**Background**

Our buyers in toy shops want a remote control humanoid robot for children from six years old. It should walk about the floor, talk, light up and fire darts. The set is one robot, one remote and three darts. We are a toy maker with our own moulding shop and a hand assembly line. We plan 100,000 sets a year.

**Goals**

- The robot goes forward and backward and turns left and right. Its legs appear to step while its body stays upright.
- It moves at 0.15 to 0.3 m/s on fresh cells, and starts, stops and reverses without falling over.
- It plays sounds, has a lit face, and fires a dart from one arm when a button on the arm is pressed.
- The child can pose head and arms by hand, and they stay where they are put.
- One set of cells gives two hours of play.
- The remote works across a room, at 8 m.

**Constraints**

- Height 300 mm, within 5 mm, to match the shelf range. The whole set weighs at most 650 g with cells.
- Radio at 27 MHz. Robot and remote each run on 4.5 V from household cells, behind doors that open only with a tool. A cell put in backwards must do no harm.
- Use is indoors, on smooth hard floors. No wiring may show.
- With the body held, it withstands 20 N sideways on a hand, and 20 N sideways or backward on an ankle. The head withstands a twist of 0.34 N m, and the dart button a push of 30 N.
- A dart leaves with at most 0.08 J. Only our own darts may cock the launcher.
- The set sells for about 20 euros, so it may cost us 6 euros to make, without cells.
- Our toolroom builds moulds with at most two side actions. The line can make one electrical adjustment per set.

# The design

**What the brief asks of the body**

A 300 mm figure is tall for its feet. I expect the centre of mass about 127 mm up, so tipping governs starts and stops. The other hard cases are a child's: 20 N at an ankle, 114 mm below the hip, and 20 N at a hand. At 6 euros, every motor and every metal part must earn its place.

**Rolling feet that look like steps**

True walking loses first. The inner edge of each sole lies about 13 mm outside the robot's middle, so lifting one foot drops the body to that side unless it sways at each step. That needs another drive and better balance.

One motor with a steered wheel still needs a second actuator. I put one motor in each foot instead. Running both drives the robot, running them differently turns it, and running each faster in turn makes the stride. The legs need no motor.

**Legs that keep the body upright**

A stiff leg swung by 20 degrees would lift one end of the 59 mm wheelbase by 20 mm. Each leg is therefore a parallelogram: a 52 mm thigh from hip to knee, and an equal link 16 mm behind it. Soles stay flat and the torso stays level.

Two parallelograms alone would let the torso run forward over both feet. A rocker in the pelvis makes the thighs swing opposite ways. The thigh's front edge lands on the shin at 20 degrees.

**Hip pin and link pin**

One 5 mm steel pin crosses the pelvis and carries both thighs. At 20 N sideways it bends with 20 × 114 = 2,280 N mm, which is 186 MPa. Soft steel would hold that. Hardening to class 10.9 gives about five times the brief's load for rougher handling.

The link's upper pin is worse off. With 20 N backward, the shin sees 20 × 62 = 1,240 N mm, and the thigh on its stop adds 980. Over the 14 mm between thigh and link, that is about 158 N. On a 6 mm pin reaching 15 mm from the pelvis it makes about 110 MPa, and somewhat more on the right, where the pin has a flat. ABS, at about 40 MPa, would break. Glass-filled nylon is near its limit when damp, but it moulds in white and costs less than a second long steel pin. That leaves 20 N no margin, so the pin must be of steel, which bears 110 MPa even when soft and adds about 14 g.

Those 14 g would rest on the legs. With each leg 13 degrees from upright, the body's weight spreads them with 0.30 × 9.81 × 52 × sin 13° = 34 mN m at the knee, and only the foot drives hold them. Steel would make it 36. Each foot then has to hold 36 / (2 × 52 × cos 13°) = 0.36 N, which is 4.3 mN m at its wheels, and its drive gives 35. So the steel pin needs no other hold. With the current off, friction must hold 4.3 / 64 = 0.07 mN m at each motor, which is to be tested.

**Foot drive**

A 130-size motor lies lengthwise in the foot. A crown stage and two spur stages, each 9 to 36 teeth, give 64 to 1. With 24 mm wheels, and the motor at about 8,500 rpm, that is 0.17 m/s. Two stages would give 0.67 m/s, far over the limit.

- **Needed:** about 0.53 kg at 0.7 m/s² takes 0.37 N, and rolling perhaps 0.25 N. If one foot does it all, that is 0.62 N × 12 mm = 7.4 mN m.
- **Available:** 0.8 mN m × 64 × 0.7 is about 35 mN m on the current that the motor's fuse holds, and 95 stalled.
- **Protection:** 5.2 N of weight at a friction of 1 gives 62 mN m, so the tyres slip before the motor stalls.
- **Teeth:** a stall puts 95 / 9 = 10.6 N on the output gear.

Every mesh pairs acetal with nylon, which wears less than like on like. The axles run in plain bores of a two-part acetal case, and the gears between motor and axle turn on steel pins. One case and one gear set serve both feet, which saves moulds. The controller ramps each start and stop over 0.25 s.

**Head and arms that stay put**

One moulded acetal leaf, used three times, presses on the neck and on a twelve-notch pivot in each shoulder. It holds the arm with about 45 mN m and the head with 15. The shoulder pivot's blade is 7 by 9 mm, and I estimate 30 MPa in it under 20 N at the hand. An O-ring brakes the left wrist.

**A launcher that knows its own dart**

The launch spring has a rate of 0.4 N/mm and is released from 11.5 to 1.5 mm of compression. It gives 0.5 × 0.396 × (11.5² − 1.5²) = 26 mJ. The latch drops into the dart's neck. The plunger's coned nose cannot hold the latch, so a nail pushed point first down the barrel does not cock it. The muzzle's bore is 4.3 mm, too small for a pencil.

The latch's bridge lands on the barrel after 2 mm, so a hard push on the button goes into the barrel wall.

**Cells, boards and leads**

Both motors, speaker, lamp and logic draw about 0.48 A together. AAA cells of 1 Ah would last two hours at best, with no reserve. C cells would bring the set to about 750 g. Three AA cells of 2 Ah fit between them. The remote draws 25 mA and takes AAA.

Each plus contact sits 0.5 mm behind a wall with a window for the cell's pip, so a reversed cell cannot reach it.

For cost the receiver is a one-transistor super-regenerative stage. Its coil is the one adjustment on the line; the remote has a crystal. The robot's aerial runs up into the helmet, away from the motor leads. The remote's is a 220 mm wire in a sleeve.

The motor leads pass inside pelvis, thigh and knee, with slack at each pivot and a slotted rib at each end. Cell and switch plugs are of different series, so they cannot be swapped.

**Shells and how they are made**

At 100,000 sets a year hard moulds pay, and nearly everything is injection moulded. The shells are ABS with 1.7 mm walls and 1.5 degrees of draft, split so that most features lie along the draw. The torso's rear half needs two slides for the pelvis bores. The hip pin and the driven axles are cold headed, the idler axles cut from wire and pointed, the cell contacts stamped and the springs coiled.

Motors, speaker, switches, LED, plugs, O-ring, plain steel pins and screws are bought. One size of tapping screw, 2.6 × 8, serves 35 places; only the two doors have a screw of their own.

**Assembly and service**

Each foot drive is built in its case, then laid in the outer shin shell with thigh and link, and closed from the inner side. Contacts, board, leaves and rocker go into the torso's rear half, then the legs and the hip pin. Head and arms are laid in, the leads plugged in and the coil set. The chest closes over them with six screws from behind. Those screws also open it for service.

**Check against the brief**

- **Height:** met, 300 mm with straight legs and 297 at full stride, where 295 to 305 is allowed.
- **Mass:** to be weighed. The drawn pieces add up to about 625 g against 650, and the leads and the small parts on the boards must fit into the 25 g left. A steel link pin would take 14 of them.
- **Speed:** not shown until the motor is measured. With both feet running, 8,500 rpm gives 0.17 m/s on fresh cells; the 0.15 asked for takes about 7,600. While it steps, feet that stopped in turn would give the body only about half of that. So the controller keeps the slower foot rolling at 0.14 m/s: (0.17 + 0.14) / 2 = 0.155. That slows the steps. Their look and the speed are to be tested: 0.155 is only just enough, on an estimated motor speed, and two unequal motors could use up the 0.03 m/s between the feet. If it falls short, it needs a faster motor.
- **Turning and stepping:** to be tested, since the tyres must slide sideways in a turn.
- **No falling:** to be tested. The ramp is 0.7 m/s², and I estimate tipping at 2.1.
- **Two hours:** 2 Ah / 0.48 A is about four; to be tested, since cells give less at this current.
- **8 m range:** to be tested.
- **Supply, dart button, hidden wiring, doors, reversed cells:** met by layout, with 3 × 1.5 V in each bay, the button on the right arm, all leads inside the shells or, at the hips, between pelvis and thigh, a screw in each door and a wall before each plus contact.
- **Radio band, sounds, light:** to be tested, since the circuits on the boards are not drawn yet.
- **Posing:** to be tested. The shoulder holds about 45 mN m, and an arm of 25 g at 60 mm needs 15.
- **Smooth floors:** met, but the soles clear the floor by 2 mm and the gear case by only 1 mm. Carpet will stop it.
- **20 N on hand and ankle:** missed backward on an ankle, where a damp nylon link pin has no margin. That needs the steel pin, whose weight the foot drives can hold. The rest is to be tested.
- **Head twist:** the neck's stop lug sees 13 MPa; the torso's stop ribs are to be tested.
- **30 N on the button:** carried by the barrel; to be tested.
- **Dart energy:** met, 0.026 J against 0.08.
- **Cocking:** missed. A pencil, or a nail pushed in point first, fails by its shape; small nails pushed in head first, screws and other makers' darts are to be tested. A nail's head and shank resemble the dart's tail, so the latch would probably hold one, to be fired point first. The muzzle needs a second lock that only the dart's thick shank opens. Its shape, and its room in the muzzle, are still to be worked out.
- **Side actions and adjustment:** met, two at most and one. The muzzle lock must keep to that.
- **Cost:** not costed. Material, moulding, bought parts and assembly must be added up against the 6 euros. Passive legs, shared drives and the simple receiver serve it; the steel link pin and the muzzle lock do not.

These weak spots stay open:

- The pads are cemented over the hip pin, so a leg cannot be exchanged cleanly. We must ask the buyers whether they want spare legs.
- The motor, speaker and lamp plugs are alike and can be mixed up. On a motor's socket the lamp would lack its resistor. The plugs need colours of their own, and each function a trial before the chest closes.
- The outside creases, such as that between chest and pelvis, are sharp and raise stress. They need a radius in the moulds.

**What a child could swallow or fire**

A 51 mm dart would be long enough for the launcher. But it would fit wholly into the small parts cylinder, which closes some markets, and a small child could choke on it. The dart is therefore 67 mm long: the cylinder's diagonal is √(57.1² + 31.7²) = 65.3 mm.

The model that follows has no muzzle lock yet, and its link pin is of nylon. Both must change before release.

design.py (build123d, millimetres) builds the pieces and their assembly, and ends with product, the parts list, where each made piece names the folder of its shop programs. Its other words: bodies: what moves as one, the first standing still; joins: how the copies of a body hold; joints: a tree, each at 0 in the pose drawn; stops: copies that meet at the end of a range; loops: pins that close a linkage; couples: gears, screws, belts and cables; rolls: how it runs on the floor; springs: their two ends; cables: drawn only; order: each copy with the way it comes from, and how far; show: about six seconds of the product at work; along: threaded on before the wire is fixed; beside: lies by the product; bends: pressed aside as the other moves; yearly: how many are made in a year; spec: the ratings, loads, sizes and flows of such a product; drives: what moves each axis; tools: tool points with their payload. Part 1 of 4:

FILE: design.py
"""A 27 MHz toy humanoid with a motor in each foot, a dart launcher and its remote.

Every moulding is drawn with Z along the draw of its mould and Y up its length.
Torso and helmet: X to the robot's left, Z to the front. Legs: X to the rear, Z to the robot's left.
Arms: origin in the elbow, X outward, Y up the forearm. Left limbs are drawn, right ones mirrored.
Outlines are lists of (x, y) or (x, y, corner radius); rows are (y, x from, x to, z from, z to, fullness).
"""
import math
from functools import cache, reduce

from build123d import *


# Mouldings
WALL, RIB = 1.7, 1.3
DRAFT, RIB_DRAFT, PIN_DRAFT = 1.5, 0.7, 0.55
PLAY, GRIP, LEAD_IN = 0.2, 0.08, 0.5  # running clearance, interference of pressed hubs, and chamfer of bores
PEG_D, PEG_L, PEG_PLAY, PEG_GRIP_L = 3, 4, 0.06, 2.8  # trim is pegged and solvent-cemented, so that a child can't pull it off
PEG_FLOAT = 0.4  # the first peg of visor and chest panel locates it; the others have this play, which a bodied cement fills
COVE, GATE_ROOM = 0.8, 0.6  # radius in the corners between walls, and room for what is left of a gate
WINDOW_DRAFT = 3.5  # of a deep notch's edges, beside which the mould's halves shut on each other
SKIN_GAP = 0.3  # between the shells and the visor or the chest panel
FAR = 70

# Tapping screws 2.6 x 8 in cored bosses
SCREW_D, SCREW_L, SCREW_HEAD_D, SCREW_HEAD_H = 2.6, 8, 4.9, 2.16
PILOT_D, CLEAR_D, WELL_D = 2.15, 2.9, 5.4
BOSS_D, TUBE_D, SEAT, SPIGOT = 5.4, 8, 2.4, 1
DOOR_SCREW_L, WAIST_D, WAIST_L, CAPTIVE_D = 10, 1.9, 5.4, 2.2  # a door's screw is driven through it once, and then hangs in it by its waist

# Helmet
HELMET_ROWS = [(244, -13, 13, -14, 15, 2), (248, -19.5, 19.5, -19.5, 21.5, 2.1), (254, -23.5, 23.5, -23.5, 25, 2.2), (262, -25.5, 25.5, -25.5, 26.5, 2.2), (270, -26, 26, -26, 27, 2.1), (296, -26, 26, -26, 27, 2)]
HELMET_DOME, HELMET_BASE, CROWN_CURVE = 25, 244.1, 28.6
EAR_Y, EAR_R, EAR_X = 268, 11.5, 29.3
VISOR_WINDOW = [(0, 282.6), (8, 282.3, 40), (19.6, 280.3, 4.5), (18.6, 262, 8), (7, 256.7, 20), (0, 256.5)]
VISOR_T, VISOR_PIN_D, VISOR_PINS = 1.5, 2.4, [(0, 253), (-6, 285.6), (6, 285.6)]
GATE_TAB = (2.6, 3.6)  # on the visor's lowest lug, so that the gate stands clear of the helmet: width and reach
CHIN, CHIN_RIBS = [(0, 259.3), (4, 259.3, 0.8), (5.5, 248.5, 0.8), (0, 248.5)], (256.3, 253.8)
NAPE, NAPE_DIMPLE = [(0, 275), (12, 274.5, 30), (21.5, 269.5, 5), (23.5, 254, 20), (23.5, 236), (0, 236)], (0, 274)
CREST_PLAN = [(0, 4), (9, 4, 8), (14, -1, 3), (12.5, -7, 5), (9.3, -9, 2), (8, -17, 8), (4, -20, 5), (0, -20)]
CREST_T, CREST_FIN_W = 1.4, 7
CREST_FIN = [(3, 292), (3, 298.3, 1), (-3, 300.3, 4), (-8, 300.3, 1), (-9, 299), (-10.5, 298.8), (-11.3, 297.3), (-12.8, 297), (-14.5, 293.3), (-14.5, 288)]
CREST_PEGS, CREST_PEG_TIP = [(-5.5, -4), (5.5, -4)], 292
HELMET_SCREW = (0, 287.5)
NECK_D, NECK_TURN = 21, 30
NECK_FLANGE_D, NECK_FLANGE_Y, NECK_FLANGE_T, NECK_LUG_W, NECK_LUG_R = 25, 233.7, 5, 3, 15

# Torso
CHEST_ROWS = [(155.8, -33.5, 33.5, -19, 24, (3.2, 4)), (164, -34, 34, -19, 24.5, (3.2, 4)), (180, -36, 36, -20, 26.5, (3, 4)), (198, -37.3, 37.3, -20, 29.5, (2.8, 4)), (213, -37.7, 37.7, -19, 29, (2.9, 3.6)), (227, -37.7, 37.7, -17, 26.5, (3.3, 3.2)), (232, -37.7, 37.7, -16, 25, (3.5, 3)), (242.5, -37.7, 37.7, -16, 25, (3.5, 3))]
CHEST_ENDS = dict(start=(6, 0.14), end=(9, 0.1))
WING_ROWS = [(216, -31, 31, -10, 10, 2.6), (223, -36.3, 36.3, -12, 16, 2.8), (229, -39.2, 39.2, -13, 18.5, 2.6), (233.5, -42, 42, -13.5, 19, 2.4), (237.5, -46, 46, -13.5, 19, 2.2), (241.6, -47.5, 47.5, -13.5, 19, 2.2)]
SHOULDER_POCKETS = {  # outline, depth and draft, front and rear
    1: [([(20, 238), (27.5, 238), (27.5, 244.6, 3.2), (20, 244.6, 3.2)], 12, 10)],
    -1: [([(21.3, 241.3, 1), (25.7, 241.3, 1), (25.7, 243.6, 1), (21.3, 243.6, 1)], 13, 1), ([(33, 233), (39.6, 234.3, 1), (44.2, 239.3, 1), (33, 239.9)], 4.6, 10)],
}
COLLAR_ROWS = [(229, 17.5, 30, -21, 17, 3), (237, 18, 29.5, -21, 17, 2.8), (247, 18, 29.5, -21, 17, 2.4)]
PELVIS_ROWS = [(128.5, -20.2, 20.2, -24, 13, (3, 5)), (143, -20.2, 20.2, -24, 13, (3.5, 5)), (151, -20.2, 20.2, -23.6, 13.5, (4, 5)), (162, -20.2, 20.2, -22.8, 13.5, (4, 5))]
PELVIS_PLATES = [[(-8, 153.5), (8, 153.5), (7, 146, 1), (2.5, 142.5), (2, 134.5), (-2, 134.5), (-2.5, 142.5), (-7, 146, 1)], *[[(s * 9.5, 153.5), (s * 16, 153.5), (s * 15.5, 147.5), (s * 8.8, 145.5)] for s in (-1, 1)]]
BELT_Y, BELT_H, WAIST = (159, 196.5), 0.9, [(0, 173.5), (24, 173.5, 10), (32.5, 179, 8), (36, 205), (0, 205)]
BELT_STUDS, BELT_STUD_PITCH, BELT_STUD_Y = 6, 8.2, 165.5
BACK, PELVIS_DIMPLE = 24, (0, 145.5)
PELVIS_STUD, PELVIS_STUD_D = (0, 140.3), 3.2
PACK = [(0, 241.4), (15, 241.4, 6), (23.5, 246, 5), (29.6, 241.4, 5), (36.6, 227, 6), (37, 207, 4), (32.4, 198, 6), (32, 159.3, 5), (0, 159.3)]
PANEL, PANEL_T = [(0, 239.3), (18, 239.1, 60), (35.5, 237.3, 3), (25.5, 209, 80), (20.3, 193, 30), (18.6, 182.3, 2), (0, 181.8)], 1.4
PANEL_PLATES = [([(0, 235.5), (21.5, 235.5, 1.5), (24, 227.7, 1.5), (0, 227.7)], 1.3), ([(0, 228.5), (23, 228.5, 1), (21.3, 214, 2), (0, 214)], 0.7), ([(0, 192.5), (18.6, 192.5, 1), (17.4, 183.4, 1), (0, 183.4)], 0.45)]
PANEL_PEGS = [(s * x, y) for x, y in ((21, 224), (12, 189)) for s in (-1, 1)]
SLOTS, SLOT_W, PANEL_DIMPLE = [(231.6, 20), (224.8, 26), (217.6, 20)], 2.2, (0, 221.2)
GEM, GEM_AT = [(-6, 4.5), (6, 4.5), (9, 0.8), (0, -9), (-9, 0.8)], (0, 207.5)
TORSO_SCREWS = [(s * x, y) for x, y in ((23.5, 237.3), (31.6, 209), (10.6, 155.5)) for s in (-1, 1)]
LEAD_D, LEAD_CLIP, SHIN_CLIP = 0.9, (16.3, 162, 2.5), (-10.5, 66, 43)  # slotted ribs take the motor leads above the hips and below the knees
STOPPER_D, STOPPER_L = 2.8, 5  # a sleeve shrunk on each pair bears on the rib
SWITCH_AT, SWITCH_BODY, SWITCH_LEVER, SWITCH_TRAVEL = (29, 184, 3), (11, 5.8, 5), (3, 3, 6.5), 3
SPEAKER_AT, SPEAKER_D, SPEAKER_H = (0, 213.5, 21.5), 28, 5
LAMP_Y = 231.3
BOARD_AT, BOARD_SIZE, BOARD_T, BOARD_HOLES = (0, 195, 1.5), (46, 48), 1.2, [(-19, 0), (19, 0)]  # on the roof of the cell bay, parts to the front
BOARD_POSTS, POST_D = [(s * 20.5, y) for y in (-21, 17.5) for s in (-1, 1)], 2.6  # bear the push of the plugs

# Keyed two-way connectors, JST XH (3 A), PH (2 A) and ZH (1 A): the socket's width, front and back from its pins, its height, and the height with the plug in
XH = dict(pitch=2.5, wide=7.4, front=3.4, back=2.35, high=7, mated=9.8, hole=1)
PH = dict(pitch=2, wide=5.9, front=2.8, back=1.7, high=6, mated=8, hole=0.75)
ZH = dict(pitch=1.5, wide=4.5, front=2.2, back=1.3, high=4.5, mated=5.6, hole=0.73)
SOCKET_WALL, SOCKET_FLOOR, SOCKET_PIN_D, SOCKET_PIN_L, KEYWAY_W, PLUG_GRIP = 0.5, 1.5, 0.5, 2.7, 1, 0.04

# Cell bays for IEC LR6 (AA) and LR03 (AAA), three in series; door sizes are half width and half length
AA = dict(d=14.3, length=50.3, pip=5.1, pitch=15.6, door=(27.5, 34), hooks=19, screw=38.5, plate=(10, 10), dimple=3, window=6.2, tail=3)
AAA = dict(d=10.3, length=44.3, pip=3.7, pitch=11.6, door=(20, 30.5), hooks=10, screw=35, plate=(9, 8.8), dimple=1.8, window=4.2, tail=1.3)
DOOR_Y, DOOR_T, DOOR_TAB_W, DOOR_SEAT, HOOK_W = 197, 1.5, 10, 2.4, 5
HOOK_POCKET, HOOK_TIP_Z = 2, 2.6
HOOK_L = HOOK_POCKET - GATE_ROOM  # each door is gated on a hook's tip
DOOR_SHIELD = [(0, 32), (25.5, 32, 1), (25.5, 2, 3), (13, -30, 3), (8, -32, 1), (0, -32)]
STRIP_T, STRIP_SLOT, TAIL_W, BARB_L, BARB_H, COLLAR_H = 0.3, 0.6, 2.6, 2.4, 0.3, 0.7  # barbed plates are pushed into slots
WEDGE_W, WEDGE_L, WEDGE_BITE = 1, 2.8, 0.03  # the slots' lower corners close on the plates' faces
DIMPLE_H, POLE_GUARD = 1.2, 2.15  # the wall stands 0.5 proud of each plus contact: a pip reaches it through the window, a reversed cell doesn't
CELL_SPRING = dict(wire=0.5, outer=5.5, active_coils=4, free_length=8.5, fitted_length=5)  # at each minus pole: 3 N on the shortest IEC cell, and 730 MPa when solid

# Shoulders; stations are measured inward from the middle of the shoulder ball
SHOULDER, SHOULDER_DIP = (53.6, 222.7), 20
JOURNAL_D, JOURNAL_AT, STAR_AT, STAR_T, STUB_D, STUB_END, PIVOT_BORES = 12, 16.8, 20.4, 5.4, 10.5, 28.5, (7, 3.4)
NOTCHES, STAR_R, NOTCH_DEPTH = 12, 8, 0.6
BLADE_T, BLADE_HALF, BLADE_END, BLADE_NOTCH_AT, BLADE_NOTCH_W, BLADE_NOTCH_HALF = 7, 4.5, 2, 9, 2.6, 3  # 30 MPa under 20 N at the hand
LEAF_L, LEAF_W, LEAF_T, LEAF_NOSE, LEAF_SPAN, LEAF_TILT_ROOM = 27, 4.4, 1.2, 1.1, 22, 0.4  # 8 N a mm
LEAF_PRESS = 0.45  # holds an arm with 45 mN m and the head with 15
LEAF_FUNNEL, LEAF_FUNNEL_L = 1.4, 3  # gathers a leaf's free end, which stands 1 mm aside until the chest is on

# Arms
ARM_SPLAY, ELBOW_BEND, UPPER_ARM = 12, 30, 40
ARM_SEAM = (8, 0, 37, 21.5)
UPPER_ARM_ROWS = [(3, -9, 9, -7.5, 8.5, 2.3), (12, -10.7, 10.3, -7, 22, 2.4), (23, -13.7, 12.7, -3.5, 32, 2.4), (34, -14.8, 14.3, 1.5, 35, 2.3), (50.5, -14.8, 14.3, 4.5, 35, 2.1)]
FOREARM_ROWS = [(-44.5, -10, 10, -10.3, 10.3, 2.2), (-40, -12.8, 12.8, -13.3, 13.3, 2.4), (-31, -13.8, 13.8, -15, 15, 2.4), (-20, -12.6, 12.6, -13.8, 13.8, 2.4), (-11, -10.3, 10.3, -10.7, 10.7, 2.3), (-5, -9, 9, -8, 8, 2.3)]
WRIST, ELBOW_R, ELBOW_W, ELBOW_WAIST = -43.5, 11.3, 27, 1.4
WRIST_D, WRIST_NOTCH = 8, (4.6, 6.4)  # the left wrist's peg, and the right wrist's seat for the barrel
RING_BORE, RING_CORD, RING_GROOVE_D, RING_SEAT_D, RING_Y = 5, 1.5, 5.2, 7.7, -38.5  # O-ring 5 x 1.5, squeezed by a sixth, brakes the hand
ARM_RIBS = [(30, 6.5), (26.8, 9), (23.2, 13), (19.6, 9.5), (16.6, 7.5)]
ARM_SHIELD = [(0, 42), (7.5, 42, 6), (7, 26, 10), (4.5, 16, 2), (0, 14.5)]
ARM_SHIELD_SLOT, ARM_SHIELD_DIMPLE = (36.3, 9, 2.6), (0, 23.5)
FOREARM_BADGE = [(0, -16), (3.6, -14.5), (4.6, -16.5), (2.2, -21), (2.5, -27.5), (5.6, -35), (4.2, -38.5), (0, -35)]
BUTTON_BADGE = [(0, -16), (3.6, -14.5), (4.6, -16.5), (3, -20), (5, -24), (5, -31), (6.3, -35.5), (4.2, -38.5), (0, -35.5)]
FOREARM_PLATE = [(0, -17.5), (3, -17.5, 1), (7.5, -26, 2), (5, -38, 2), (0, -38)]
FOREARM_MARKS = [[(-2.8, -25), (2.8, -25), (0, -19.5)], [(-2.8, -30.5), (2.8, -30.5), (0, -35.5)]]
ARM_SCREWS = [((0, 29.5), 15), ((0, -13.2), -6.3)]
CUFF, CUFF_Z, KNUCKLES = (9.7, -52.5), (-7, 8), (8.9, -57)
FINGER = [(7.2, -55), (7, -63.5, 5), (1.8, -70.5, 5), (-6.5, -72, 1.2), (-6.5, -69, 1.2), (-1, -67.3, 2), (1.8, -63, 2), (0, -58), (0, -55)]
FINGERS, FINGER_W, FINGER_PITCH = 4, 3.4, 4.3
THUMB, THUMB_X = [(0, -46.8), (0, -55.2), (-5, -54.8, 3), (-8.4, -53.8, 1.5), (-8, -50, 1.5), (-4.5, -47.6, 4)], (-11.2, -8.3)

# Launcher; stations are measured from the elbow toward the muzzle
DART_L, DART_HEAD_D, DART_HEAD_L, DART_D, DART_NECK_D, DART_KNOB_D, DART_KNOB_L, DART_TAIL_L = 67, 9, 12, 4.7, 2.3, 3.7, 2.45, 7  # longer than the small parts cylinder's diagonal of 65.3
DART_NOSE, DART_GROOVE_W = 3.1, 0.9  # the head is cored from behind, since a solid one would sink
MUZZLE_D, MUZZLE_END, DUMMIES, DUMMY_D, DUMMY_R, DUMMY_L = 20, 49.5, 8, 3.6, 7.6, 3.5
BUTTON_AT, BUTTON_D, BUTTON_TOP = 26.5, 6.4, 19.5
BARREL_D, BARREL_START, SPRING_SEAT, DART_TAIL, STROKE = 12.2, 16.3, 17.8, 28.3, 10
CAP_D, CAP_L, CAP_SUNK, CAP_SPIGOT_L = 10, 4, 0.3, 2  # shuts spring and plunger into the barrel, and lies sunk to keep its gate off the arm's boss
PLUNGER_D, PLUNGER_FLANGE_D, PLUNGER_T, PLUNGER_NOSE_D, PLUNGER_NOSE_L = 6, 7.6, 1.2, 1.2, 3.3  # the nose passes over the raised latch and the cone cams it aside, so that the latch can't hold the plunger itself; a nail pushed in head first may still cock it
LATCH_AT, LATCH_T, LATCH_W, LATCH_TRAVEL, LATCH_FOOT, LATCH_BRIDGE = 30.8, 1.5, 8.8, 2, -6.8, 8.2  # the bridge lands on the barrel
LAUNCH_SPRING = dict(wire=0.4, outer=4.2, active_coils=12, free_length=18.7, fitted_length=DART_TAIL - PLUNGER_NOSE_L - SPRING_SEAT)  # 4.5 N cocked, 0.025 J
LATCH_SPRING = dict(wire=0.25, outer=3.6, active_coils=8, free_length=9, fitted_length=6)  # light enough for the plunger's cone to overcome

# Legs: thigh and link are a parallelogram
HIP, KNEE, LINK_OFFSET, SWING = (3, 148), (3, 96), (16, -3), 20
LEG_Z, FOOT_Z, SOLE = 36, 44.5, 2
LEG_SEAM = (36, FOOT_Z, 88, LEG_Z)
THIGH_ROWS = [(90, -20.5, 17, 15, 57, 3.4), (106, -20.5, 20, 13.5, 56.5, 3.4), (120, -19.5, 21, 13.8, 53.5, 3.4), (125, -18.8, 21, 18.5, 52, 3.4), (131, -17.7, 21, 21.5, 50.3, (3.4, 4)), (143, -14.5, 20.5, 21.5, 47, (3.6, 4.5)), (154.5, -13.6, 20, 21.5, 45.8, (3.6, 4.5))]
THIGH_SCREW = (-11, 111)
PAD_Y, PAD_W, PAD_X, PAD_SLOPE, PAD_TOP = (108, 152.5), 24, 2, 15, 56.3
PAD_PEGS = [(2, 117), (2, 138)]
SHOE_ROWS = [(0, -50, 49.5, 13.5, 75.5, 2.7), (9, -51.5, 50.5, 12.7, 76.3, 2.7), (18, -51.3, 50.5, 12.7, 76.3, 2.7), (27, -48, 49, 14, 75, 2.6), (35, -42, 46, 17.5, 71.5, 2.5), (41, -34, 32, 22.5, 66.5, 2.4), (45.5, -24.5, 15, 29, 60, 2.3), (47.5, -16, 4, 36, 53, 2.2)]
SHIN_ROWS = [(28, -19, 41, 20, 69, (2.4, 2.6)), (38, -19.5, 46, 16, 73, (2.4, 2.6)), (50, -18, 45, 16, 72, (2.4, 2.6)), (62, -16.5, 40, 17, 68, (2.4, 2.6)), (74, -17, 31.5, 17.5, 62, 2.6), (84, -20, 23, 17, 58, 3), (89.5, -24, 20, 15.5, 57.5, 3.2), (96, -21, 18, 17, 55.5, 3.2)]
SHIN_TOP, CUFF_BAND = 94.5, [(-30, 84.3), (-14, 84.3, 20), (-6, 86.5, 1), (-6, 90.8, 1), (-30, 90.8)]
BAND, BAND_H = [(-45, 44), (-37, 36), (-24, 21, 6), (-17, 19, 3), (-10, 9.5, 1), (22, 9.5, 8), (40, 18, 8), (58, 21), (58, 34), (44, 31, 8), (33, 18, 8), (14, 11.5, 10), (-6, 19, 3), (-14, 29, 5), (-20, 33, 6), (-27, 52), (-45, 52)], 0.6
ANKLE, ANKLE_R, ANKLE_FACE_R, ANKLE_HALF = (14, 34), 19.5, 12, 33.3
INSTEP, INSTEP_R, INSTEP_HALF = (-17, 47), 6, 10
EAR_KNEE_R, KNEE_HALF, FORK_HALF, KNEE_R, KNEECAP_R = 11, 24, 14.5, 10.4, 18.5
KNEE_GROOVE_W, KNEE_GROOVE_ANGLE = 1.6, 150
HOCK, HOCK_HALF = [(16.2, 98.8, 4.5), (25.8, 98.8, 6), (25.8, 83.5, 7), (9, 83.5), (9, 94.8), (14.5, 94.8)], 16.5  # the slit behind the knee's ear opens upward, to give the mould's steel room
LINK_Z, LINK_W, LINK_EYE_D, LINK_SLOTS = 34.5, 10, 7.6, (115, 135.3)
SHIN_SCREWS = [((-42, 14), FOOT_Z), ((-11.5, 79.3), 37), ((29, 63), 43), ((39, 32), FOOT_Z), (KNEE, LEG_Z)]
LINK_BACK, LINK_DEPTH, LINK_FLANGE = 1.2, 5.6, 1.6  # the shank is a ribbed channel that passes in front of the thigh's rear wall
LINK_PIN_D = 6
LINK_PIN_SEAT, LINK_PIN_FLAT, LINK_PIN_GRIP = 13.2, 2.1, 0.06  # pressed in from the left until the end of its flat meets the right rib; the thighs then cover its ends
KNEE_PIN_D, KNEE_PIN_L, KNEE_PIN_BOSS_D = 3, 28, 6  # the link's lower pivot, a steel pin from wall to wall of the hock
HIP_PIN_D, HIP_PIN_L, HIP_PIN_NOSE, HIP_HEAD_AT, HIP_HEAD_D, HIP_HEAD_H = 5, 84, 2, 40.5, 7, 1.6  # hardened, it bears 100 N across an ankle
HIP_BOSS_D, HIP_STUB_D, HIP_STUB_Z = 9.6, 8.2, 32
HIP_GRIP = 0.09  # at the bottom of the hip pin's drafted seat; the knurl stands 0.1 proud, and bites all along it
ROCKER_DROP, ROCKER_ARM, ROCKER_W, ROCKER_T, ROCKER_PEG_D, ROCKER_BALL_D, ROCKER_ROOM = 12, 23.8, 9.6, 2.8, 3.6, 3.9, 5.8

# Foot drive: 130 motor, crown stage and two spur stages of 9 to 36, 64 to 1
MODULE, SMALL, LARGE, SHIFT, BACKLASH, GEAR_PLAY = 0.5, 9, 36, 0.35, 0.1, 0.15
AXLE, IDLER, COMPOUND_ANGLE, MOTOR_Y, MOTOR_FACE = (29, 12), (-30, 7), 116, 21, -3
SHAFT_D, SHAFT_L, AXLE_L, WHEEL_D, RIM_D, WHEEL_AT, WHEEL_W = 2, 16, 30, 24, 19, 10, 6  # the axles bottom in the wheels
GEAR_SEAT_D, AXLE_COLLAR_D, AXLE_COLLAR_T, OUTPUT_LEAD_IN = 2.4, 3.4, 0.7, 0.3  # the output gear passes over the wheel's knurl and stops on the collar
CROWN_FLOAT, THRUST_PAD_D = 0.05, 2.4  # the lid backs the crown gear at its hub and behind the mesh
CROWN_GATES, CROWN_GATE_R, CROWN_PIP_D = 3, 4.5, 1.6  # pips on the crown gear's back take its gates, between hub and thrust pad
CASE_IN, CASE_OUT, CASE_WALL = 7.65, 9.1, 1.2
CASE_SCREWS, CASE_PEGS = [(17, 34.8), (-14, 7.6)], [(-15, 21), (9, 26)]
CROWN_Z, CROWN_R, COMPOUND_Z, OUTPUT_Z, PINION_X = (-5.9, -4.3, -3.05, -1.92, -1.5, 2), (8.75, 9.9), (-1.3, 1, 5.5), (1.9, 5.1, 7.2), (1, 6)
MOTOR_D, MOTOR_FLATS, MOTOR_L, MOTOR_CAP, MOTOR_BOSS_D, MOTOR_BOSS_H, MOTOR_SHAFT_L, MOTOR_TAB_X = 20.1, 15.1, 25, 5, 6.1, 1.6, 9, 6.6  # 130-size can
KNURL_D, KNURL_RIDGES, KNURL_SPAN, PINION_BORE = 2.12, 12, (4.6, 8.6), 1.98  # the motor shaft's straight knurl carries the torque
DISC_D, DISC_T, DISC_AT, DISC_WIRE_D = 5, 2.4, 8.5, 0.5  # ceramic capacitor across the motor's tabs

# Remote: X to the right, Y toward the aerial, Z up
REMOTE_PLAN = [(0, 26), (15, 26, 2), (19, 27.5, 2), (44, 27.5, 3), (52, 20, 3), (52, 9, 2), (51, 4, 2), (53, -22, 3), (48.5, -28, 3), (30, -27, 3), (25, -24.8, 1), (21.5, -27.5, 2), (0, -27.5)]
REMOTE_ROOM = [(0, 24.3), (17, 24.3), (21, 25.6), (43.3, 25.6, 2), (50.2, 19.3, 2), (49.2, 4), (51, -21.5, 2), (47.6, -26, 2), (31, -25.2), (25, -22.9), (20.5, -25.6), (0, -25.6)]
REMOTE_SEAM, REMOTE_TOP, MOUND_TOP, PLATEAU_TOP, KEY_RISE = 12, 22, 25.5, 24, 1.6
MOUND, MOUND_R, KEY_R, KEY_GAP, KEY_STEM_AT = (32, 6.5), 18.7, 13.3, 2.8, 7.3
PLATEAU = [(0, 2), (19, 2), (25, -8, 3), (12, -16.3, 4), (6, -16.8, 4), (0, -14.8)]
SMALL_KEY, SMALL_KEY_AT, SMALL_KEY_TURN = [(-7, -1, 1.5), (-3, -4.8, 1.5), (3, -4.8, 1.5), (7, -1, 1.5), (4.5, 4.3, 1.5), (-4.5, 4.3, 1.5)], (9.6, -8), 22
REMOTE_FACETS = [[(-7, -15), (7, -15), (9, -25), (-9, -25)], *[[(s * x, y) for x, y in facet] for s in (-1, 1) for facet in ([(11, -14), (20, -10), (22, -22.5), (13, -25)], [(30, -9), (44, -4), (49, -20), (46.5, -24.5), (41, -24.5)])], [(0, 22.5), (7.5, 18), (6, 8), (0, 4), (-6, 8), (-7.5, 18)]]
REMOTE_STUD, REMOTE_RIBS = [(0, 20), (3.2, 17.2), (0, 14), (-3.2, 17.2)], [(12.8, 9), (10.5, 8), (8.2, 6)]
GRIPS, GRIP_STEPS = [(45, 60, 11.5, 32), (48, 60, -25.5, -6)], [(3, 0.9), (6, 0.45)]
REMOTE_SCREWS = [(s * x, y) for x, y in ((43.5, 20.2), (45.5, -20.5)) for s in (-1, 1)]
REMOTE_BOSS_Z, REMOTE_BAY_Y, SENDER_Z, SENDER_HOLES = 8, -2, 15.4, [(-38.5, -9.5), (38.5, -9.5)]
SENDER_PLAN = [(0, 22.5), (6, 22.5), (6, 18.3), (38, 18.3), (45, 12.5), (45, -14.5), (0, -14.5)]
TACT_H, TACT_TRAVEL = 5, 0.25  # tactile switch 6 x 6 x 5
KEY_FLOAT = 0.45  # over each key's flange, so that no stack of tolerances holds a switch down
AERIAL_D, AERIAL_WALL, AERIAL_START, AERIAL_L, TIP_D, TIP_L = 4.5, 1.2, 23.5, 226, 6.5, 11
AERIAL_WIRE_D, AERIAL_WIRE_Y, AERIAL_WIRE_L = 0.8, 20.3, 220

STRIDE, RIGHT_ARM_POSE, LEFT_ARM_POSE, HAND_POSE = 13, -16, 8, 35
REMOTE_AT, LOOSE_DARTS = (110, -132.5, -2.5), [(43, -48, -47), (45, -74, -114)]

LINK_TOP = (HIP[0] + LINK_OFFSET[0], HIP[1] + LINK_OFFSET[1])
LINK_FOOT = (KNEE[0] + LINK_OFFSET[0], KNEE[1] + LINK_OFFSET[1])
ROCKER_Y = HIP[1] - ROCKER_DROP
SINK = (HIP[1] - KNEE[1]) * (1 - math.cos(math.radians(STRIDE)))


# ---------------------------------------------------------------- drawing tools

def outline(points, z=0, inset=0):
    """A closed outline through (x, y) or (x, y, corner radius), moved in by inset."""
    spots = [Vector(p[0], p[1], z) for p in points]
    hand = math.copysign(1, sum(a.X * b.Y - b.X * a.Y for a, b in zip(spots, spots[1:] + spots[:1])))
    corners = []
    for k, (spot, point) in enumerate(zip(spots, points)):
        before, after = spot - spots[k - 1], spots[(k + 1) % len(spots)] - spot
        a, b = before.normalized(), after.normalized()
        turn = math.atan2(a.cross(b).Z, a.dot(b))
        middle = Vector(0, 0, 1).cross((a + b).normalized())
        spot = spot + middle * (hand * inset / math.cos(turn / 2))
        if len(point) < 3 or abs(turn) < 1e-3:
            corners.append([spot])
            continue
        lead = abs(math.tan(turn / 2))
        radius = max(min(point[2], 0.47 * min(before.length, after.length) / lead) - inset * hand * math.copysign(1, turn), 0.1)
        corners.append([spot - a * radius * lead, spot + middle * math.copysign(radius / math.cos(turn / 2) - radius, turn), spot + b * radius * lead])
    edges = []
    for corner, following in zip(corners, corners[1:] + corners[:1]):
        edges += [Edge.make_three_point_arc(*corner)] if len(corner) == 3 else []
        edges.append(Edge.make_line(corner[-1], following[0]))
    return Wire(edges)


def symmetric(half):
    """The whole outline of which half runs from the Y axis back to it."""
    level = lambda a, b: [] if abs(a[1] - b[1]) < 0.01 else [(*a[:2], 200) if len(b) > 2 else a]
    return [*level(half[0], half[1]), *half[1:-1], *level(half[-1], half[-2]), *[(-p[0], *p[1:]) for p in half[-2:0:-1]]]


def rectangle(x0, x1, y0, y1, *radius):
    return [(x0, y0, *radius), (x1, y0, *radius), (x1, y1, *radius), (x0, y1, *radius)]


def prism(points, z0, z1, draft=0, inset=0):
    """An outline drawn from z0 to z1, narrowing by the draft angle."""
    if not draft:
        return Solid.extrude(Face(outline(points, z0, inset)), (0, 0, z1 - z0))
    return Solid.make_loft([outline(points, z0, inset), outline(points, z1, inset + abs(z1 - z0) * math.tan(math.radians(draft)))], ruled=True)


def block(x0, x1, y0, y1, z0, z1, draft=0):
    return prism(rectangle(x0, x1, y0, y1), z0, z1, draft)


def rib(x0, x1, y0, y1, tip, root):
    """A wall of these sizes at its tip, thickening toward its root."""
    return block(x0, x1, y0, y1, tip, root, -RIB_DRAFT)


def rod(at, z0, z1, d, draft=0):
    """A round of diameter d at z0, narrowing toward z1 by the draft angle."""
    base = Plane((*at, z0), x_dir=(0.6, 0.8, 0), z_dir=(0, 0, z1 - z0))
    if not draft:
        return Solid.make_cylinder(d / 2, abs(z1 - z0), base)
    return Solid.make_cone(d / 2, d / 2 - abs(z1 - z0) * math.tan(math.radians(draft)), abs(z1 - z0), base)


def bar(start, end, d):
    way = Vector(end) - Vector(start)
    return Solid.make_cylinder(d / 2, way.length, Plane(start, z_dir=way))


def turned(points, at=(0, 0, 0), axis=(0, 0, 1), x_dir=(0.6, 0.8, 0)):
    """A body of revolution from its profile (radius, height)."""
    return Plane(at, x_dir=x_dir, z_dir=axis) * Solid.revolve(Plane.XZ * Face(outline(points)), 360, Axis.Z)


def seam_level(seam, y):
    """The height of a seam (y0, z0, y1, z1) that sweeps from one level to another."""
    t = min(max((y - seam[0]) / (seam[2] - seam[0]), 0), 1)
    return seam[1] + (seam[3] - seam[1]) * t * t * (3 - 2 * t)


def beyond(seam, side):
    """All that lies on the other side of a seam."""
    if not isinstance(seam, tuple):
        return block(-200, 200, -200, 400, seam, seam - side * 100)
    y0, z0, y1, z1 = seam
    sweep = Edge.make_bezier(*[(-200, y0 + (y1 - y0) * k / 3, z1 if k > 1 else z0) for k in range(4)])
    corners = [(-200, y, z) for y, z in ((y1, z1), (400, z1), (400, -side * 150), (-200, -side * 150), (-200, z0), (y0, z0))]
    return Solid.extrude(Face(Wire([sweep, *map(Edge.make_line, corners, corners[1:])])), (400, 0, 0))


def even(rows, count):
    """Rows at even steps, on curves that pass through the given ones and never overshoot them."""
    steps = [math.hypot(b[0] - a[0], max(abs(v - u) for u, v in zip(a[1:4], b[1:4]))) for a, b in zip(rows, rows[1:])]
    rates = [[(v - u) / h for u, v in zip(a, b)] for a, b, h in zip(rows, rows[1:], steps)]
    slopes = [rates[0], *([2 * p * q / (p + q) if p * q > 0 else 0 for p, q in zip(a, b)] for a, b in zip(rates, rates[1:])), rates[-1]]
    out = []
    for i in range(count):
        s, k = i * sum(steps) / (count - 1), 0
        while k < len(steps) - 1 and s > steps[k]:
            s, k = s - steps[k], k + 1
        t, h = s / steps[k], steps[k]
        out.append([(1 + 2 * t) * (1 - t) ** 2 * a + t * (1 - t) ** 2 * h * p + t * t * (3 - 2 * t) * b + t * t * (t - 1) * h * q for a, b, p, q in zip(rows[k], rows[k + 1], slopes[k], slopes[k + 1])])
    return out


def body(rows, side, wall=0, seam=0, start=None, end=None, past=0.5, count=18):
    """One side of a smooth solid lofted along Y; with wall, the room inside it (negative: a raised skin).
    start, end: (depth, share of the width that closes too) rounds that end. It reaches a little past the seam."""
    level = (lambda y: seam_level(seam, y)) if isinstance(seam, tuple) else (lambda y: seam)
    rows = [(r[0], r[1], r[2], r[4 if side > 0 else 3], r[5][side < 0] if isinstance(r[5], tuple) else r[5]) for r in rows]
    for way, how in ((1, start), (-1, end)):
        if how:
            (y, x0, x1, z, n), rest = rows[::way][0], rows[::way][1:]
            shares = [(f, (x1 - x0) / 2 * (1 - f) * how[1]) for f in (0.1, 0.25, 0.4, 0.55, 0.7, 0.82, 0.92, 0.98)]
            rows = ([(y + way * how[0] * (1 - math.sqrt(1 - f * f)), x0 + d, x1 - d, level(y) + (z - level(y)) * f, n) for f, d in shares] + rest)[::way]
    rows = even(rows, 80)
    if wall:
        moved = []
        for i, way in ((1, 1), (2, -1), (3, -side)):
            line = []
            for k, row in enumerate(rows):
                a, b = rows[max(k - 1, 0)], rows[min(k + 1, len(rows) - 1)]
                run = math.hypot(b[0] - a[0], b[i] - a[i])
                line.append((row[0] - way * wall * (b[i] - a[i]) / run, row[i] + way * wall * (b[0] - a[0]) / run))
            moved.append(line)
        rows = [(z[0], x0[1], x1[1], z[1], row[4]) if closing else (row[0], *(level_with(line, row[0]) for line in moved), row[4])
                for row, x0, x1, z in zip(rows, *moved) for closing in [start and row[0] < rows[0][0] + start[0] or end and row[0] > rows[-1][0] - end[0]]]
        rows = [r for k, r in enumerate(rows) if all(r[0] > q[0] for q in rows[:k])]
    wires, rows = [], even(rows[::3] + rows[-1:] * ((len(rows) - 1) % 3 > 0), count)
    for k, (y, x0, x1, z, n) in enumerate(rows):
        a, b = rows[max(k - 1, 0)], rows[min(k + 1, count - 1)]
        base, full = level(y) - side * (past + 0.2 * wall), (8 * 2 ** (-1 / n) - 4) / 3
        lean = min(abs(z - base) * math.tan(math.radians(DRAFT)) * min(math.hypot(1, max(abs(b[1] - a[1]), abs(b[2] - a[2])) / (b[0] - a[0])), 2), (x1 - x0) / 8)
        x, top, up = (x0 + x1) / 2, ((x1 - x0) / 2 - lean) * full, base + (z - base) * full
        arch = Edge.make_bspline([(x0, y, base), (x0 + lean * full, y, up), (x - top, y, z), (x + top, y, z), (x1 - lean * full, y, up), (x1, y, base)], [0, 0, 0, 0, 1, 1, 2, 2, 2, 2], 3)
        wires.append(Wire([arch, Edge.make_line((x1, y, base), (x0, y, base))]))
    return Solid.make_loft(wires)


def level_with(line, y):
    """The value of a line of (y, value) at y."""
    k = min(max(sum(p[0] < y for p in line), 1), len(line) - 1)
    (y0, a), (y1, b) = line[k - 1], line[k]
    return a + (b - a) * (y - y0) / (y1 - y0)


def flipped(rows):
    return [(r[0], -r[2], -r[1], *r[3:]) for r in rows]


def relief(raised, outlines, z0, z1):
    """What the outlines cut from a raised skin."""
    return [s for points in outlines for s in (raised & prism(points, z0, z1, RIB_DRAFT)).solids()]


def ramp(y, seam, side, way):
    """All beyond a wall at y that looks along way and leans by the draft from the seam."""
    lean = way * FAR * math.tan(math.radians(DRAFT))
    return Plane.YZ * prism([(y + lean, seam - side * FAR), (y - lean, seam + side * FAR), (y + way * 30, seam + side * FAR), (y + way * 30, seam - side * FAR)], -FAR, FAR)


def fused(solids):
    return reduce(lambda whole, solid: whole.fuse(solid), solids)


def surface(form, at, side):
    """How far a form reaches along Z over a point."""
    return side * max(side * spot.Z for spot, _ in form.find_intersection_points(Axis((*at, 0), (0, 0, 1))))


def room(hollows, standing=()):
    """What is taken out of a shell: its hollows, less the ribs and bosses that stand in them."""
    return fused(hollows).cut(*standing) if standing else fused(hollows)


def rounded(form, radius, where=lambda spot: True, inner=False):
    """A form with its sharp outer edges rounded, or its inner ones, where their middles lie as asked. A hollow rounded so leaves coved corners."""
    form, faces, edges = form.solid(), {}, []
    for face in form.faces():
        for edge in face.edges():
            faces.setdefault(edge, []).append(face)
    for edge, pair in faces.items():
        if len(pair) == 2 and where(spot := edge @ 0.5):
            a, b = (face.normal_at(spot) for face in pair)
            edges += [edge] * (a.get_angle(b) > 5 and form.is_inside(spot + (a - b).normalized() * 0.05) == inner)
    return form.fillet(radius, edges)


def proud(features, seam, side):
    """The ends of ribs and bosses that reach across the seam."""
    shifted = (seam[0], seam[1] + side * 0.8, seam[2], seam[3] + side * 0.8) if isinstance(seam, tuple) else seam + side * 0.8
    return [s for feature in features if (end := feature & beyond(shifted, side)) for s in end.solids()]


def pilot(at, start, end):
    """The cored hole in which a screw cuts its thread."""
    return rod(at, start, end, PILOT_D, PIN_DRAFT)


def bore(at, z0, z1, d, draft=0, lead=LEAD_IN):
    """A through hole of diameter d at z0, widening toward z1 by the draft angle, with a lead-in at both ends."""
    long, r = abs(z1 - z0), d / 2
    wide = r + (long - 2 * lead) * math.tan(math.radians(draft))
    return turned([(0, -0.2), (r + lead + 0.2, -0.2), (r, lead), (wide, long - lead), (wide + lead + 0.2, long + 0.2), (0, long + 0.2)], (*at, z0), (0, 0, z1 - z0))


def peg(at, tip, d=PEG_D):
    """A peg that points down Z: a lead-in, a straight seat, and a drafted root."""
    return turned([(0, 0), (d / 2 - 0.3, 0), (d / 2, 0.4), (d / 2, PEG_GRIP_L), (d / 2 + 0.2, PEG_GRIP_L + 16), (0, PEG_GRIP_L + 16)], (*at, tip))


def peg_hole(at, tip, d=PEG_D, locates=True):
    r = (d + (PEG_PLAY if locates else PEG_FLOAT)) / 2
    return turned([(0, -0.8), (r - 0.01, -0.8), (r, 0), (r, PEG_GRIP_L - 0.1), (r + 1.2, PEG_GRIP_L + 17), (0, PEG_GRIP_L + 17)], (*at, tip))


def boss(at, level, side, spigot=SPIGOT):
    """A cored screw boss; its tip is the spigot that pilots the other shell."""
    tip = level - side * spigot
    return rod(at, tip, tip + side * 45, BOSS_D, -RIB_DRAFT) - pilot(at, tip - side * 0.5, tip + side * 50)


def tube(at, level, side):
    return rod(at, level, level + side * 45, TUBE_D, -RIB_DRAFT)


def well(at, level, side):
    """Socket for the spigot, clearance hole, and the well that takes the screw's head."""
    socket, clear, head = (BOSS_D + PLAY) / 2, CLEAR_D / 2, WELL_D / 2
    return turned([(0, -0.5), (socket, -0.5), (socket, SPIGOT), (clear, SPIGOT), (clear, SEAT), (head, SEAT), (head + 0.5, SEAT + 45), (0, SEAT + 45)], (*at, level), (0, 0, side))


def lead_clip(x, y, z, toward_wall, side=1, reach=10):
    """A rib from the shell on that side, with a slot for a pair of leads."""
    wall = rib(*sorted((x - toward_wall * 2.5, x + toward_wall * reach)), y - RIB / 2, y + RIB / 2, z - side * 2.5, z + side * FAR)
    return wall - block(x - LEAD_D / 2 - 0.05, x + LEAD_D / 2 + 0.05, y - 2, y + 2, z + side * (LEAD_D + 0.1), z - side * 3.5, -RIB_DRAFT)


def screw_place(at, level, side, seat=SEAT):
    return Pos(*at, level + side * seat) * Rot(0 if side > 0 else 180, 0, 0)


def ring(count, radius, start=0):
    return [(radius * math.cos(a), radius * math.sin(a)) for k in range(count) for a in [math.radians(start + 360 * k / count)]]


def toward(at, radius, angle):
    return at[0] + radius * math.cos(math.radians(angle)), at[1] + radius * math.sin(math.radians(angle))


def shifted(points, x, y):
    return [(p[0] + x, p[1] + y, *p[2:]) for p in points]


# ---------------------------------------------------------------- helmet

@cache
def helmet_form(side, wall=0):
    return body(HELMET_ROWS, side, wall, end=(HELMET_DOME, 1))


def ear_pod(way, wall=0):
    rim, face = EAR_R - wall, EAR_X - wall
    step = [(rim, face - 3.3)] if wall else [(rim, face - 3.6, 1.5), (rim - 2.6, face - 1.7), (rim - 3, face - 1)]
    return turned([(0, 20 - wall), (rim + 0.5, 20 - wall), *step, (rim / 3, face, 30), (0, face)], (0, EAR_Y, 0), (way, 0, 0), (0, 0.6, 0.8))


def neck():
    r, top = NECK_D / 2, NECK_FLANGE_Y + NECK_FLANGE_T
    return turned([(0, NECK_FLANGE_Y), (r - WALL - 0.5, NECK_FLANGE_Y), (NECK_FLANGE_D / 2, NECK_FLANGE_Y + 0.3), (NECK_FLANGE_D / 2, top - 0.15), (r, top), (r, 247), (0, 247)], axis=(0, 1, 0), x_dir=(0.6, 0, 0.8))


def helmet_shell(side, raised, sunk, standing):
    with BuildPart() as shell:
        add(helmet_form(side))
        add([ramp(HELMET_BASE, 0, side, -1), *sunk], mode=Mode.SUBTRACT)
        add([ear_pod(1), ear_pod(-1), neck(), *raised])
        add(beyond(0, side), mode=Mode.SUBTRACT)
        add(room([helmet_form(side, WALL) - ramp(HELMET_BASE + WALL, 0, side, -1), ear_pod(1, WALL), ear_pod(-1, WALL), bar((0, NECK_FLANGE_Y - 1, 0), (0, 249, 0), NECK_D - 2 * WALL)], standing), mode=Mode.SUBTRACT)
    return shell.part


def visor_pin_tip(at):
    return surface(helmet_form(1, WALL), at, 1) - PEG_L - 0.5


def helmet_front_blank():
    crown = boss(HELMET_SCREW, 0, 1)
    pins = [peg(at, visor_pin_tip(at), VISOR_PIN_D) for at in VISOR_PINS]
    pads = [rib(x - 2.6, x + 2.6, CREST_PEG_TIP - 0.2, 300, -1, FAR) for x, _ in CREST_PEGS]
    with BuildPart() as helmet:
        add(helmet_shell(1, relief(helmet_form(1, -1.1), [symmetric(CHIN)], 10, 40), [], [crown, *pins, *pads]))
        add(prism(symmetric(VISOR_WINDOW), 8, 40, -DRAFT).cut(helmet_form(1, WALL + 0.6), prism(symmetric(CHIN), 7, 41, RIB_DRAFT, 0.2)), mode=Mode.SUBTRACT)
        add([bar((-3.2, y, z), (3.2, y, z), 1.4) for y in CHIN_RIBS for z in [surface(helmet_form(1, -1.1), (0, y), 1) - 0.25]])
        add(proud([crown], 0, 1))
    return helmet.part


def crest_holes():
    return [Rot(-90, 0, 0) * peg_hole(at, CREST_PEG_TIP) for at in CREST_PEGS]


def make_helmet_front():
    with BuildPart() as helmet:
        add(helmet_front_blank())
        add(crest_holes(), mode=Mode.SUBTRACT)
    return helmet.part


def make_helmet_rear():
    nape = prism(symmetric(NAPE), -9, -30, -30, 3.5) - helmet_form(-1, 0.6)
    with BuildPart() as helmet:
        add(helmet_shell(-1, [], nape.solids(), [tube(HELMET_SCREW, 0, -1)]))
        add(block(-NECK_LUG_W / 2, NECK_LUG_W / 2, NECK_FLANGE_Y + 1, NECK_FLANGE_Y + NECK_FLANGE_T - 1, 1 - NECK_FLANGE_D / 2, -NECK_LUG_R))  # stops the neck
        add(well(HELMET_SCREW, 0, -1), mode=Mode.SUBTRACT)
        with Locations((*NAPE_DIMPLE, surface(helmet_form(-1, 0.6), NAPE_DIMPLE, -1) - 4.75)):
            Sphere(5, rotation=(90, 0, 0), mode=Mode.SUBTRACT)
    return helmet.part

def make_visor():
    face, back = helmet_form(1, WALL + SKIN_GAP), helmet_form(1, WALL + SKIN_GAP + VISOR_T)
    rim = [outline([(x * widening, *rest) for x, *rest in symmetric(VISOR_WINDOW)], z, -lap) for z, widening, lap in ((5, 0.78, 0.6), (27, 1.45, 1.6))]
    lugs = [rod(at, 5, 40, VISOR_PIN_D + PEG_FLOAT + 2.7, -RIB_DRAFT) for at in VISOR_PINS]
    _, chin = VISOR_PINS[0]
    tab = block(-GATE_TAB[0] / 2, GATE_TAB[0] / 2, chin - GATE_TAB[1], chin - VISOR_PIN_D / 2 - 0.6, visor_pin_tip(VISOR_PINS[0]), 30, DRAFT)
    with BuildPart() as visor:
        add(fused([Solid.make_loft(rim, ruled=True), *lugs, tab]))
        add(face, mode=Mode.INTERSECT)
        add(room([back], [rod(at, visor_pin_tip(at), 45, VISOR_PIN_D + PEG_FLOAT + 2.2, -RIB_DRAFT) for at in VISOR_PINS] + [tab]), mode=Mode.SUBTRACT)
        add([peg_hole(at, visor_pin_tip(at), VISOR_PIN_D, at == VISOR_PINS[0]) for at in VISOR_PINS], mode=Mode.SUBTRACT)
    return visor.part


def helmet_dome(wall):
    """The helmet's crown, upright, for the crest to sit on."""
    return Pos(0, 0, HELMET_ROWS[-1][0] - CROWN_CURVE) * Rot(0, 90, 0) * Solid.make_sphere(CROWN_CURVE - wall)


def make_crest():
    fin = Plane.YZ * prism(CREST_FIN, -10, 10) & block(-CREST_FIN_W / 2, CREST_FIN_W / 2, -20, 10, 292, 305, 5)
    with BuildPart() as crest:
        add(helmet_dome(-CREST_T - 0.3) & prism(symmetric(CREST_PLAN), 284, 305, DRAFT))
        add(fin)
        add(room([helmet_dome(-0.3), block(-1.6, 1.6, -8.5, -3, 290, 298.4, 3)], [peg(at, CREST_PEG_TIP) for at in CREST_PEGS]), mode=Mode.SUBTRACT)
    return crest.part


# ---------------------------------------------------------------- cell bays, drawn with the cells along Y and the outside at Z = 0

def cell_level(cell):
    return DOOR_T + 0.5 + cell["d"] / 2


def bay_floor(cell):
    return cell_level(cell) + cell["d"] / 2 + 0.15


def bay_half(cell):
    """Half the bay's width, and half its length between the backs of the contacts."""
    return cell["pitch"] + cell["d"] / 2 + 0.35, STRIP_T + (DIMPLE_H + cell["length"] + CELL_SPRING["fitted_length"]) / 2


def cell_spots(cell):
    """(x, the end at which its plus pole lies) of the three cells."""
    return [(cell["pitch"], 1), (0, -1), (-cell["pitch"], 1)]


def contact_spots(cell):
    """(x, end) of the two terminals and two bridges that put the cells in series."""
    pitch = cell["pitch"]
    return {"plus": [(pitch, 1)], "minus": [(-pitch, -1)], "bridge": [(-pitch / 2, 1), (pitch / 2, -1)]}


def slot_half(cell, kind):
    return (cell["plate"][0] + cell["pitch"] * (kind == "bridge")) / 2


def door_outline(cell):
    x, y = cell["door"]
    tab, end = DOOR_TAB_W / 2, -cell["screw"] - DOOR_TAB_W / 2
    return [(-x, y, 1.5), (-x, -y, 3), (-tab, -y), (-tab, end, tab), (tab, end, tab), (tab, -y), (x, -y, 3), (x, y, 1.5)]


def bay_walls(cell):
    x, y = bay_half(cell)
    at = (0, -cell["screw"])
    box = rounded(rib(-x - RIB, x + RIB, -y - RIB, y + RIB, bay_floor(cell) + RIB, -2), COVE + RIB / 2, lambda spot: spot.Z > 0)
    return [rounded(box.fuse(prism(door_outline(cell), DOOR_T + 1.5, -2, inset=-1.5)), COVE, lambda spot: spot.Z > DOOR_T, inner=True), rod(at, DOOR_SEAT + 2.6, -2, DOOR_TAB_W + 1.2), rod(at, DOOR_SEAT + DOOR_SCREW_L + 2, 0, BOSS_D, -RIB_DRAFT)]


def bay_hollows(cell):
    (x, y), floor, pitch, at = bay_half(cell), bay_floor(cell), cell["pitch"], (0, -cell["screw"])
    groove, thread = cell_level(cell) + cell["plate"][1] / 2, DOOR_SEAT + WAIST_L + 0.4
    dividers = [block((s * pitch - RIB) / 2, (s * pitch + RIB) / 2, -y + 8, y - 8, floor + 1, floor - 2.8) for s in (-1, 1)]
    cuts = [room([rounded(block(-x, x, POLE_GUARD - y, y - POLE_GUARD, floor, -1, -RIB_DRAFT), COVE, lambda spot: spot.Z > 0)], dividers), prism(door_outline(cell), DOOR_T + 0.1, -1.5, inset=-0.2)]
    cuts += [rod(at, DOOR_SEAT + 1.2, -1, WELL_D + 2.8), rod(at, thread, DOOR_SEAT, CLEAR_D, -PIN_DRAFT), pilot(at, thread - 0.2, DOOR_SEAT + DOOR_SCREW_L + 0.8)]
    for kind, spots in contact_spots(cell).items():
        for spot, end in spots:
            half = slot_half(cell, kind)
            wedge = [(end * (y - v), groove - z) for v, z in ((STRIP_T - WEDGE_BITE, -1), (STRIP_T - WEDGE_BITE, WEDGE_L), (2 * STRIP_SLOT, 2 * WEDGE_L), (2 * STRIP_SLOT, -1))]
            wedges = [Plane.YZ * prism(wedge, spot + s * half - WEDGE_W, spot + s * half + WEDGE_W) for s in (-1, 1)]
            cuts.append(block(spot - half, spot + half, *sorted((end * y, end * (y - STRIP_SLOT))), groove, -1, -PIN_DRAFT).cut(*wedges))
            cuts += [block(spot - TAIL_W / 2 - 0.2, spot + TAIL_W / 2 + 0.2, *sorted((end * y, end * (y - 1.2))), groove, floor + RIB + 1, -PIN_DRAFT)] * (kind != "bridge")
    for spot, plus in cell_spots(cell):  # windows for the pips and the springs
        for end, half in ((plus, cell["window"] / 2), (-plus, CELL_SPRING["outer"] / 2 + 0.35)):
            cuts.append(block(spot - half, spot + half, *sorted((end * (y - 0.4), end * (y - 3))), groove, -1, -PIN_DRAFT))
    for s in (-1, 1):
        x0, x1, edge = s * cell["hooks"] - HOOK_W / 2 - 0.3, s * cell["hooks"] + HOOK_W / 2 + 0.3, cell["door"][1]
        cuts += [block(x0, x1, edge - 3.3, edge + 0.2, 0.5, 3.5), block(x0, x1, edge - 1, edge + HOOK_POCKET, DOOR_T, 3.5)]
    return cuts


def door(cell, raised=()):
    at, edge = (0, -cell["screw"]), cell["door"][1]
    with BuildPart() as lid:
        add(prism(door_outline(cell), DOOR_T + 0.1, 0.1, DRAFT))
        add([*raised, rod(at, 1, DOOR_SEAT + 1.2, WELL_D + 2.4)])
        for s in (-1, 1):  # hooks
            add(Plane.YZ * prism([(edge - 2, DOOR_T + 0.1), (edge + HOOK_L, DOOR_T + 0.1), (edge + HOOK_L, HOOK_TIP_Z), (edge - 2, 3)], s * cell["hooks"] - HOOK_W / 2, s * cell["hooks"] + HOOK_W / 2))
        add([rod(at, DOOR_SEAT, -2, WELL_D), rod(at, 0, 6, CAPTIVE_D)], mode=Mode.SUBTRACT)
    return lid.part


def make_battery_door():
    return door(AA, [prism(symmetric(DOOR_SHIELD), 0.5, -0.7, 30)])


def make_remote_door():
    return door(AAA, [])


COLLAR_BORE = CELL_SPRING["outer"] - 2 * CELL_SPRING["wire"] + 0.06 - STRIP_T


def contact_flat(cell, kind):
    """Outline of a contact, and the places of its dimple and of its spring's collar; Y is up, out of the bay."""
    high, tail = cell["plate"][1] / 2, cell_level(cell) - bay_floor(cell) - RIB - cell["tail"]
    barb = slot_half(cell, kind) + high * math.tan(math.radians(PIN_DRAFT)) + GRIP
    half = barb - BARB_H
    edge = [(half - LEAD_IN, -high), (half, LEAD_IN - high), (half, -BARB_L / 2), (barb, -BARB_H), (barb, BARB_H), (half, BARB_L / 2), (half, high - LEAD_IN), (half - LEAD_IN, high)]
    points = edge + [(-x, -y) for x, y in edge] + [(-TAIL_W / 2, -high), (-TAIL_W / 2, tail), (TAIL_W / 2, tail), (TAIL_W / 2, -high)] * (kind != "bridge")
    dimples, collars = {"plus": ([0], []), "minus": ([], [0]), "bridge": ([cell["pitch"] / 2], [-cell["pitch"] / 2])}[kind]
    return points, dimples, collars


def contact(cell, kind):
    points, dimples, collars = contact_flat(cell, kind)
    with BuildPart() as plate:
        add(prism(points, 0, STRIP_T))
        for x in dimples:
            add(rod((x, 0), STRIP_T, STRIP_T + DIMPLE_H, cell["dimple"] + 2 * DIMPLE_H, 45))
            add(rod((x, 0), 0, DIMPLE_H, cell["dimple"] + 2 * DIMPLE_H, 45), mode=Mode.SUBTRACT)
        for x in collars:
            add(rod((x, 0), STRIP_T, STRIP_T + COLLAR_H, COLLAR_BORE + STRIP_T))
            add(rod((x, 0), -1, 2, COLLAR_BORE), mode=Mode.SUBTRACT)
    return plate.part


def make_aa_terminal():
    return contact(AA, "plus")


def make_aa_minus_terminal():
    return contact(AA, "minus")


def make_aa_bridge():
    return contact(AA, "bridge")


def make_aaa_terminal():
    return contact(AAA, "plus")


def make_aaa_minus_terminal():
    return contact(AAA, "minus")


def make_aaa_bridge():
    return contact(AAA, "bridge")


def make_cell_spring():
    return coil(CELL_SPRING)


def at_pole(cell, x, end, rise=0):
    """At one end of the bay, rise from the contact's back, with Z toward the cell."""
    return Location(Plane((x, end * (bay_half(cell)[1] - rise), cell_level(cell)), x_dir=(-end, 0, 0), z_dir=(0, -end, 0)))


def contact_places(cell, kind):
    return [at_pole(cell, x, end) * Rot(0, 0, 180 * (kind == "bridge" and end < 0)) for x, end in contact_spots(cell)[kind]]


def spring_places(cell):
    return [at_pole(cell, x, -plus, STRIP_T) for x, plus in cell_spots(cell)]


def cell_places(cell):
    return [place * Pos(0, 0, CELL_SPRING["fitted_length"]) for place in spring_places(cell)]


# ---------------------------------------------------------------- torso

BAY = Pos(0, DOOR_Y, -BACK)
NECK_LEAF = Pos(NECK_FLANGE_D / 2 + LEAF_NOSE - LEAF_PRESS, NECK_FLANGE_Y + LEAF_W / 2 + 0.1) * Rot(0, 0, 90)


@cache
def chest_form(side, wall=0):
    return body(CHEST_ROWS, side, wall, count=28, **CHEST_ENDS)


@cache
def pelvis_form(side, wall=0):
    return body(PELVIS_ROWS, side, wall, start=(13, 0.6), past=0.6, count=14)


def wing_form(side, wall=0):
    return body(WING_ROWS, side, wall, end=(5, 0.1), past=0.7)


def torso_lumps(side):
    """What stands out from the chest: wings, collars, pelvis and the pack on the back."""
    edge, lean = BACK - 1.2, math.tan(math.radians(2))
    collars = [body(rows, side, end=(8.5, 0.8), past=0.8, count=12) for rows in (COLLAR_ROWS, flipped(COLLAR_ROWS))]
    pack = [prism(symmetric(PACK), 1, -edge, 2), prism(symmetric(PACK), -edge, -BACK, 35, (edge + 1) * lean)]
    return [wing_form(side), *collars, pelvis_form(side)] + pack * (side < 0)


def torso_hollows(side):
    pockets = [prism([(s * x, *rest) for x, *rest in points], -side * 0.3, side * depth, draft) for points, depth, draft in SHOULDER_POCKETS[side] for s in (-1, 1)]
    pack = rounded(prism(symmetric(PACK[:1] + PACK[3:]), 1.2, WALL - BACK, 2, WALL), COVE, lambda spot: spot.Z < 1 + WALL - BACK)
    return [chest_form(side, WALL), pelvis_form(side, WALL), wing_form(1, WALL - 0.2) if side > 0 else pack, *pockets]


def shoulder_frame(hand):
    """In the torso: origin in the shoulder, X along its axis to the robot's left; hand is 1 on the left, -1 on the right."""
    return Pos(hand * SHOULDER[0], SHOULDER[1]) * Rot(0, 0, -hand * SHOULDER_DIP)


def leaf_frames():
    """Origin on the face of each detent leaf, Y toward what it presses on."""
    return [shoulder_frame(hand) * Pos(-hand * (STAR_AT + STAR_T / 2), NOTCH_DEPTH + LEAF_PRESS - STAR_R - LEAF_NOSE) for hand in (1, -1)] + [NECK_LEAF]


def leaf_pocket(side):
    """Takes one end of a leaf; in the chest, which closes over all three unseen, it opens in a funnel."""
    half, mouth = LEAF_W / 2 + 0.1, LEAF_SPAN / 2 - LEAF_FUNNEL_L - 0.2
    seat = rectangle(-half, half, -LEAF_T, LEAF_TILT_ROOM)
    if side < 0:
        return prism(seat, -LEAF_L / 2 - 0.2, 1)
    funnel = Solid.make_loft([outline(rectangle(-half - LEAD_IN, half + LEAD_IN, -LEAF_T - LEAF_FUNNEL, LEAF_TILT_ROOM + LEAD_IN), mouth), outline(seat, LEAF_SPAN / 2)], ruled=True)
    return funnel.fuse(prism(seat, -1, LEAF_L / 2 + 0.2))
